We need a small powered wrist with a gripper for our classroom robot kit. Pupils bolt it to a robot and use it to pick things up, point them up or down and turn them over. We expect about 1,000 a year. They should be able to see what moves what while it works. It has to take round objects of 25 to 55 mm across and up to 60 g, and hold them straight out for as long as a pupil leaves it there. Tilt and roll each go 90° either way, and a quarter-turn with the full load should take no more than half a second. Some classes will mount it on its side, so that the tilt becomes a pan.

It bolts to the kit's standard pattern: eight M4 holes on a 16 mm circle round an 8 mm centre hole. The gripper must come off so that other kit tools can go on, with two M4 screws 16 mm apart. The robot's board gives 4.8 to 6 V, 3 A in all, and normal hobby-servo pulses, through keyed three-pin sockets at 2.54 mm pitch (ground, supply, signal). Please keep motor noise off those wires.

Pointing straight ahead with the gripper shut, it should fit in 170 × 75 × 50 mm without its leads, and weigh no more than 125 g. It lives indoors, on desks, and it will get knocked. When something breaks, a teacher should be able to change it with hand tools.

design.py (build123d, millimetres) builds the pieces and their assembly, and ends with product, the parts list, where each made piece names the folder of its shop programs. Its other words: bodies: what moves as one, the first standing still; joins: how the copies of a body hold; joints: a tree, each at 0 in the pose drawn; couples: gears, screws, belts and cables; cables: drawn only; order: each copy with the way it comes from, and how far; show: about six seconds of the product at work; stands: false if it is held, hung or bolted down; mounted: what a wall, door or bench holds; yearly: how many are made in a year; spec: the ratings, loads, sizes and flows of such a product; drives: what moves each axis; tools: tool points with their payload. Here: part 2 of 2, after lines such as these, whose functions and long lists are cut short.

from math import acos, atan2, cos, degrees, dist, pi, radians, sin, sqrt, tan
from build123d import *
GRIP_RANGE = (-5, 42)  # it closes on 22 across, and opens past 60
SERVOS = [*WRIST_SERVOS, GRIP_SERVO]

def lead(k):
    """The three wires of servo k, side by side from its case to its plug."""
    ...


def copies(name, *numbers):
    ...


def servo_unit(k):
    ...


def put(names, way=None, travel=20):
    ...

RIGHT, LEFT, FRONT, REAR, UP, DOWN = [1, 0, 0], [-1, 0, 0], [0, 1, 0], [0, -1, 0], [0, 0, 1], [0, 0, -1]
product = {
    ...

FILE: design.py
    # One rail: 4.8 to 6 V from the host; a stalled servo takes 0.7 A at 4.8 V and 0.9 A at 6 V, so 3 A for all. The host stops the unit by cutting it.
    # Plug-1 (tilt), Plug-2 (roll) and Plug-3 (grip), 3 A each, stay in the host and feed the servos on 28 AWG: black ground, red supply, white pulse.
    # Each servo holds its own driver and potentiometer.
    # No clip holds a lead: the coil between servo and ferrite pays out as the wrist moves. It holds 135; at the ends of travel the roll lead needs 60 of it and the grip lead 90.
    "cables": [wire for k in range(len(SERVOS)) for wire in lead(k)],
    # Each servo is held at its 1.5 ms middle while its plate goes on: tilt and roll at 0, the fingers halfway through their range.
    "order": [
        put("Bracket-1"),
        {"group": "servo side", "steps": [put("Servo cheek-1"), put(servo_unit(0), RIGHT), put(copies("Ear screw", 1, 2), RIGHT, 30), put(copies("Ear nut", 1, 2), LEFT),
                                          put("Side plate-1", LEFT)]},
        put("@servo side", RIGHT), put(copies("Cheek screw", 1, 2), RIGHT), {"put": copies("Nut", 1, 2), "path": [[-10, 0, 0], [0, 0, 40]]},
        {"group": "cradle", "steps": [
            put("Carrier-1"), put(servo_unit(1), FRONT, 25), put(copies("Ear screw", 3, 4), FRONT), put(copies("Ear nut", 3, 4), REAR), put("Square nut-1", REAR),
            # Shims and bearing are strung on the pivot screw. It takes 0.15 N m (13 MPa on the carrier's lip) and a threadlocker made for plastics.
            {"group": "pivot", "steps": [
                put("Short screw-1"), put("Shim-2", RIGHT),
                {"group": "bearing side", "steps": [put("Bearing cheek-1"), put(["Bearing outer ring-1", "Bearing inner ring-1"], RIGHT)]},
                put("@bearing side", RIGHT), put("Shim-1", RIGHT)]},
            put("@pivot", LEFT)]},
        # The carrier's prongs slide into the side plate until the bearing cheek meets the bracket; the cheek is bolted as the axis has aligned it.
        put("@cradle", LEFT, 30), put(copies("Cheek screw", 3, 4), LEFT), {"put": copies("Nut", 3, 4), "path": [[10, 0, 0], [0, 0, 40]]},
        {"group": "output", "steps": [put("Beam-1"), put("Horn plate-1", REAR), put(copies("Short screw", 2, 3), REAR)]},
        # The horn plate goes home on the spline, and the disc follows with its recess inward. Their screw takes 0.03 N m over its forming torque.
        put("@output", FRONT), put("Horn disc-1", FRONT), put("Horn screw-1", FRONT, 25),
        # The bridge's nuts take 0.01 N m (13 MPa on the bridge over the pins' shoulders).
        {"group": "gripper", "steps": [
            put("Palm-1"), put(servo_unit(2), DOWN), put(copies("Ear screw", 5, 6), DOWN, 30), put(copies("Ear nut", 5, 6), UP),
            put(copies("Pivot pin", 1, 2), UP, 25), put(copies("Finger disc", 1, 2), UP), put("Driving finger-1", UP), put("Driven finger-1", UP), put("Pinion-1", UP),
            put(copies("Finger spacer", 1, 2, 3, 4), DOWN), put(copies("Lower finger", 1, 2), DOWN), put(copies("Finger screw", 1, 2, 3, 4), DOWN, 25),
            put(copies("Finger nut", 1, 2, 3, 4), UP), put("Bridge-1", UP), put(copies("Bridge nut", 1, 2), UP), put("Pinion bush-1", UP), put("Pinion screw-1", UP)]},
        put("@gripper", UP, 40), put(copies("Palm screw", 1, 2), UP, 30), put(copies("Nut", 5, 6), DOWN),
        # The servos come with their leads, which go through the ferrites before the plugs' housings go on
        put(copies("Ferrite", 1, 2, 3), UP, 50), put(copies("Plug", 1, 2, 3), UP, 50),
    ],
    "show": [
        {"move": {"grip": GRIP_RANGE[1]}, "seconds": 0.7},
        {"move": {"grip": 12}, "seconds": 0.6},
        {"move": {"tilt": 90}, "seconds": 1.1},
        {"move": {"roll": 90}, "seconds": 0.7},
        {"move": {"roll": -90}, "seconds": 1.1},
        {"move": {"tilt": 35, "roll": 0}, "seconds": 0.8},
        {"move": {"tilt": 0}, "seconds": 0.5},
        {"move": {"grip": GRIP_RANGE[1]}, "seconds": 0.4},
        {"move": {"grip": 0}, "seconds": 0.4},
    ],
    "stands": False,
    "mounted": ["Bracket-1"],
    "spec": {"grams": 110, "volts": 4.8, "mates": [["Bracket-1", "PCD 16"]]},
}
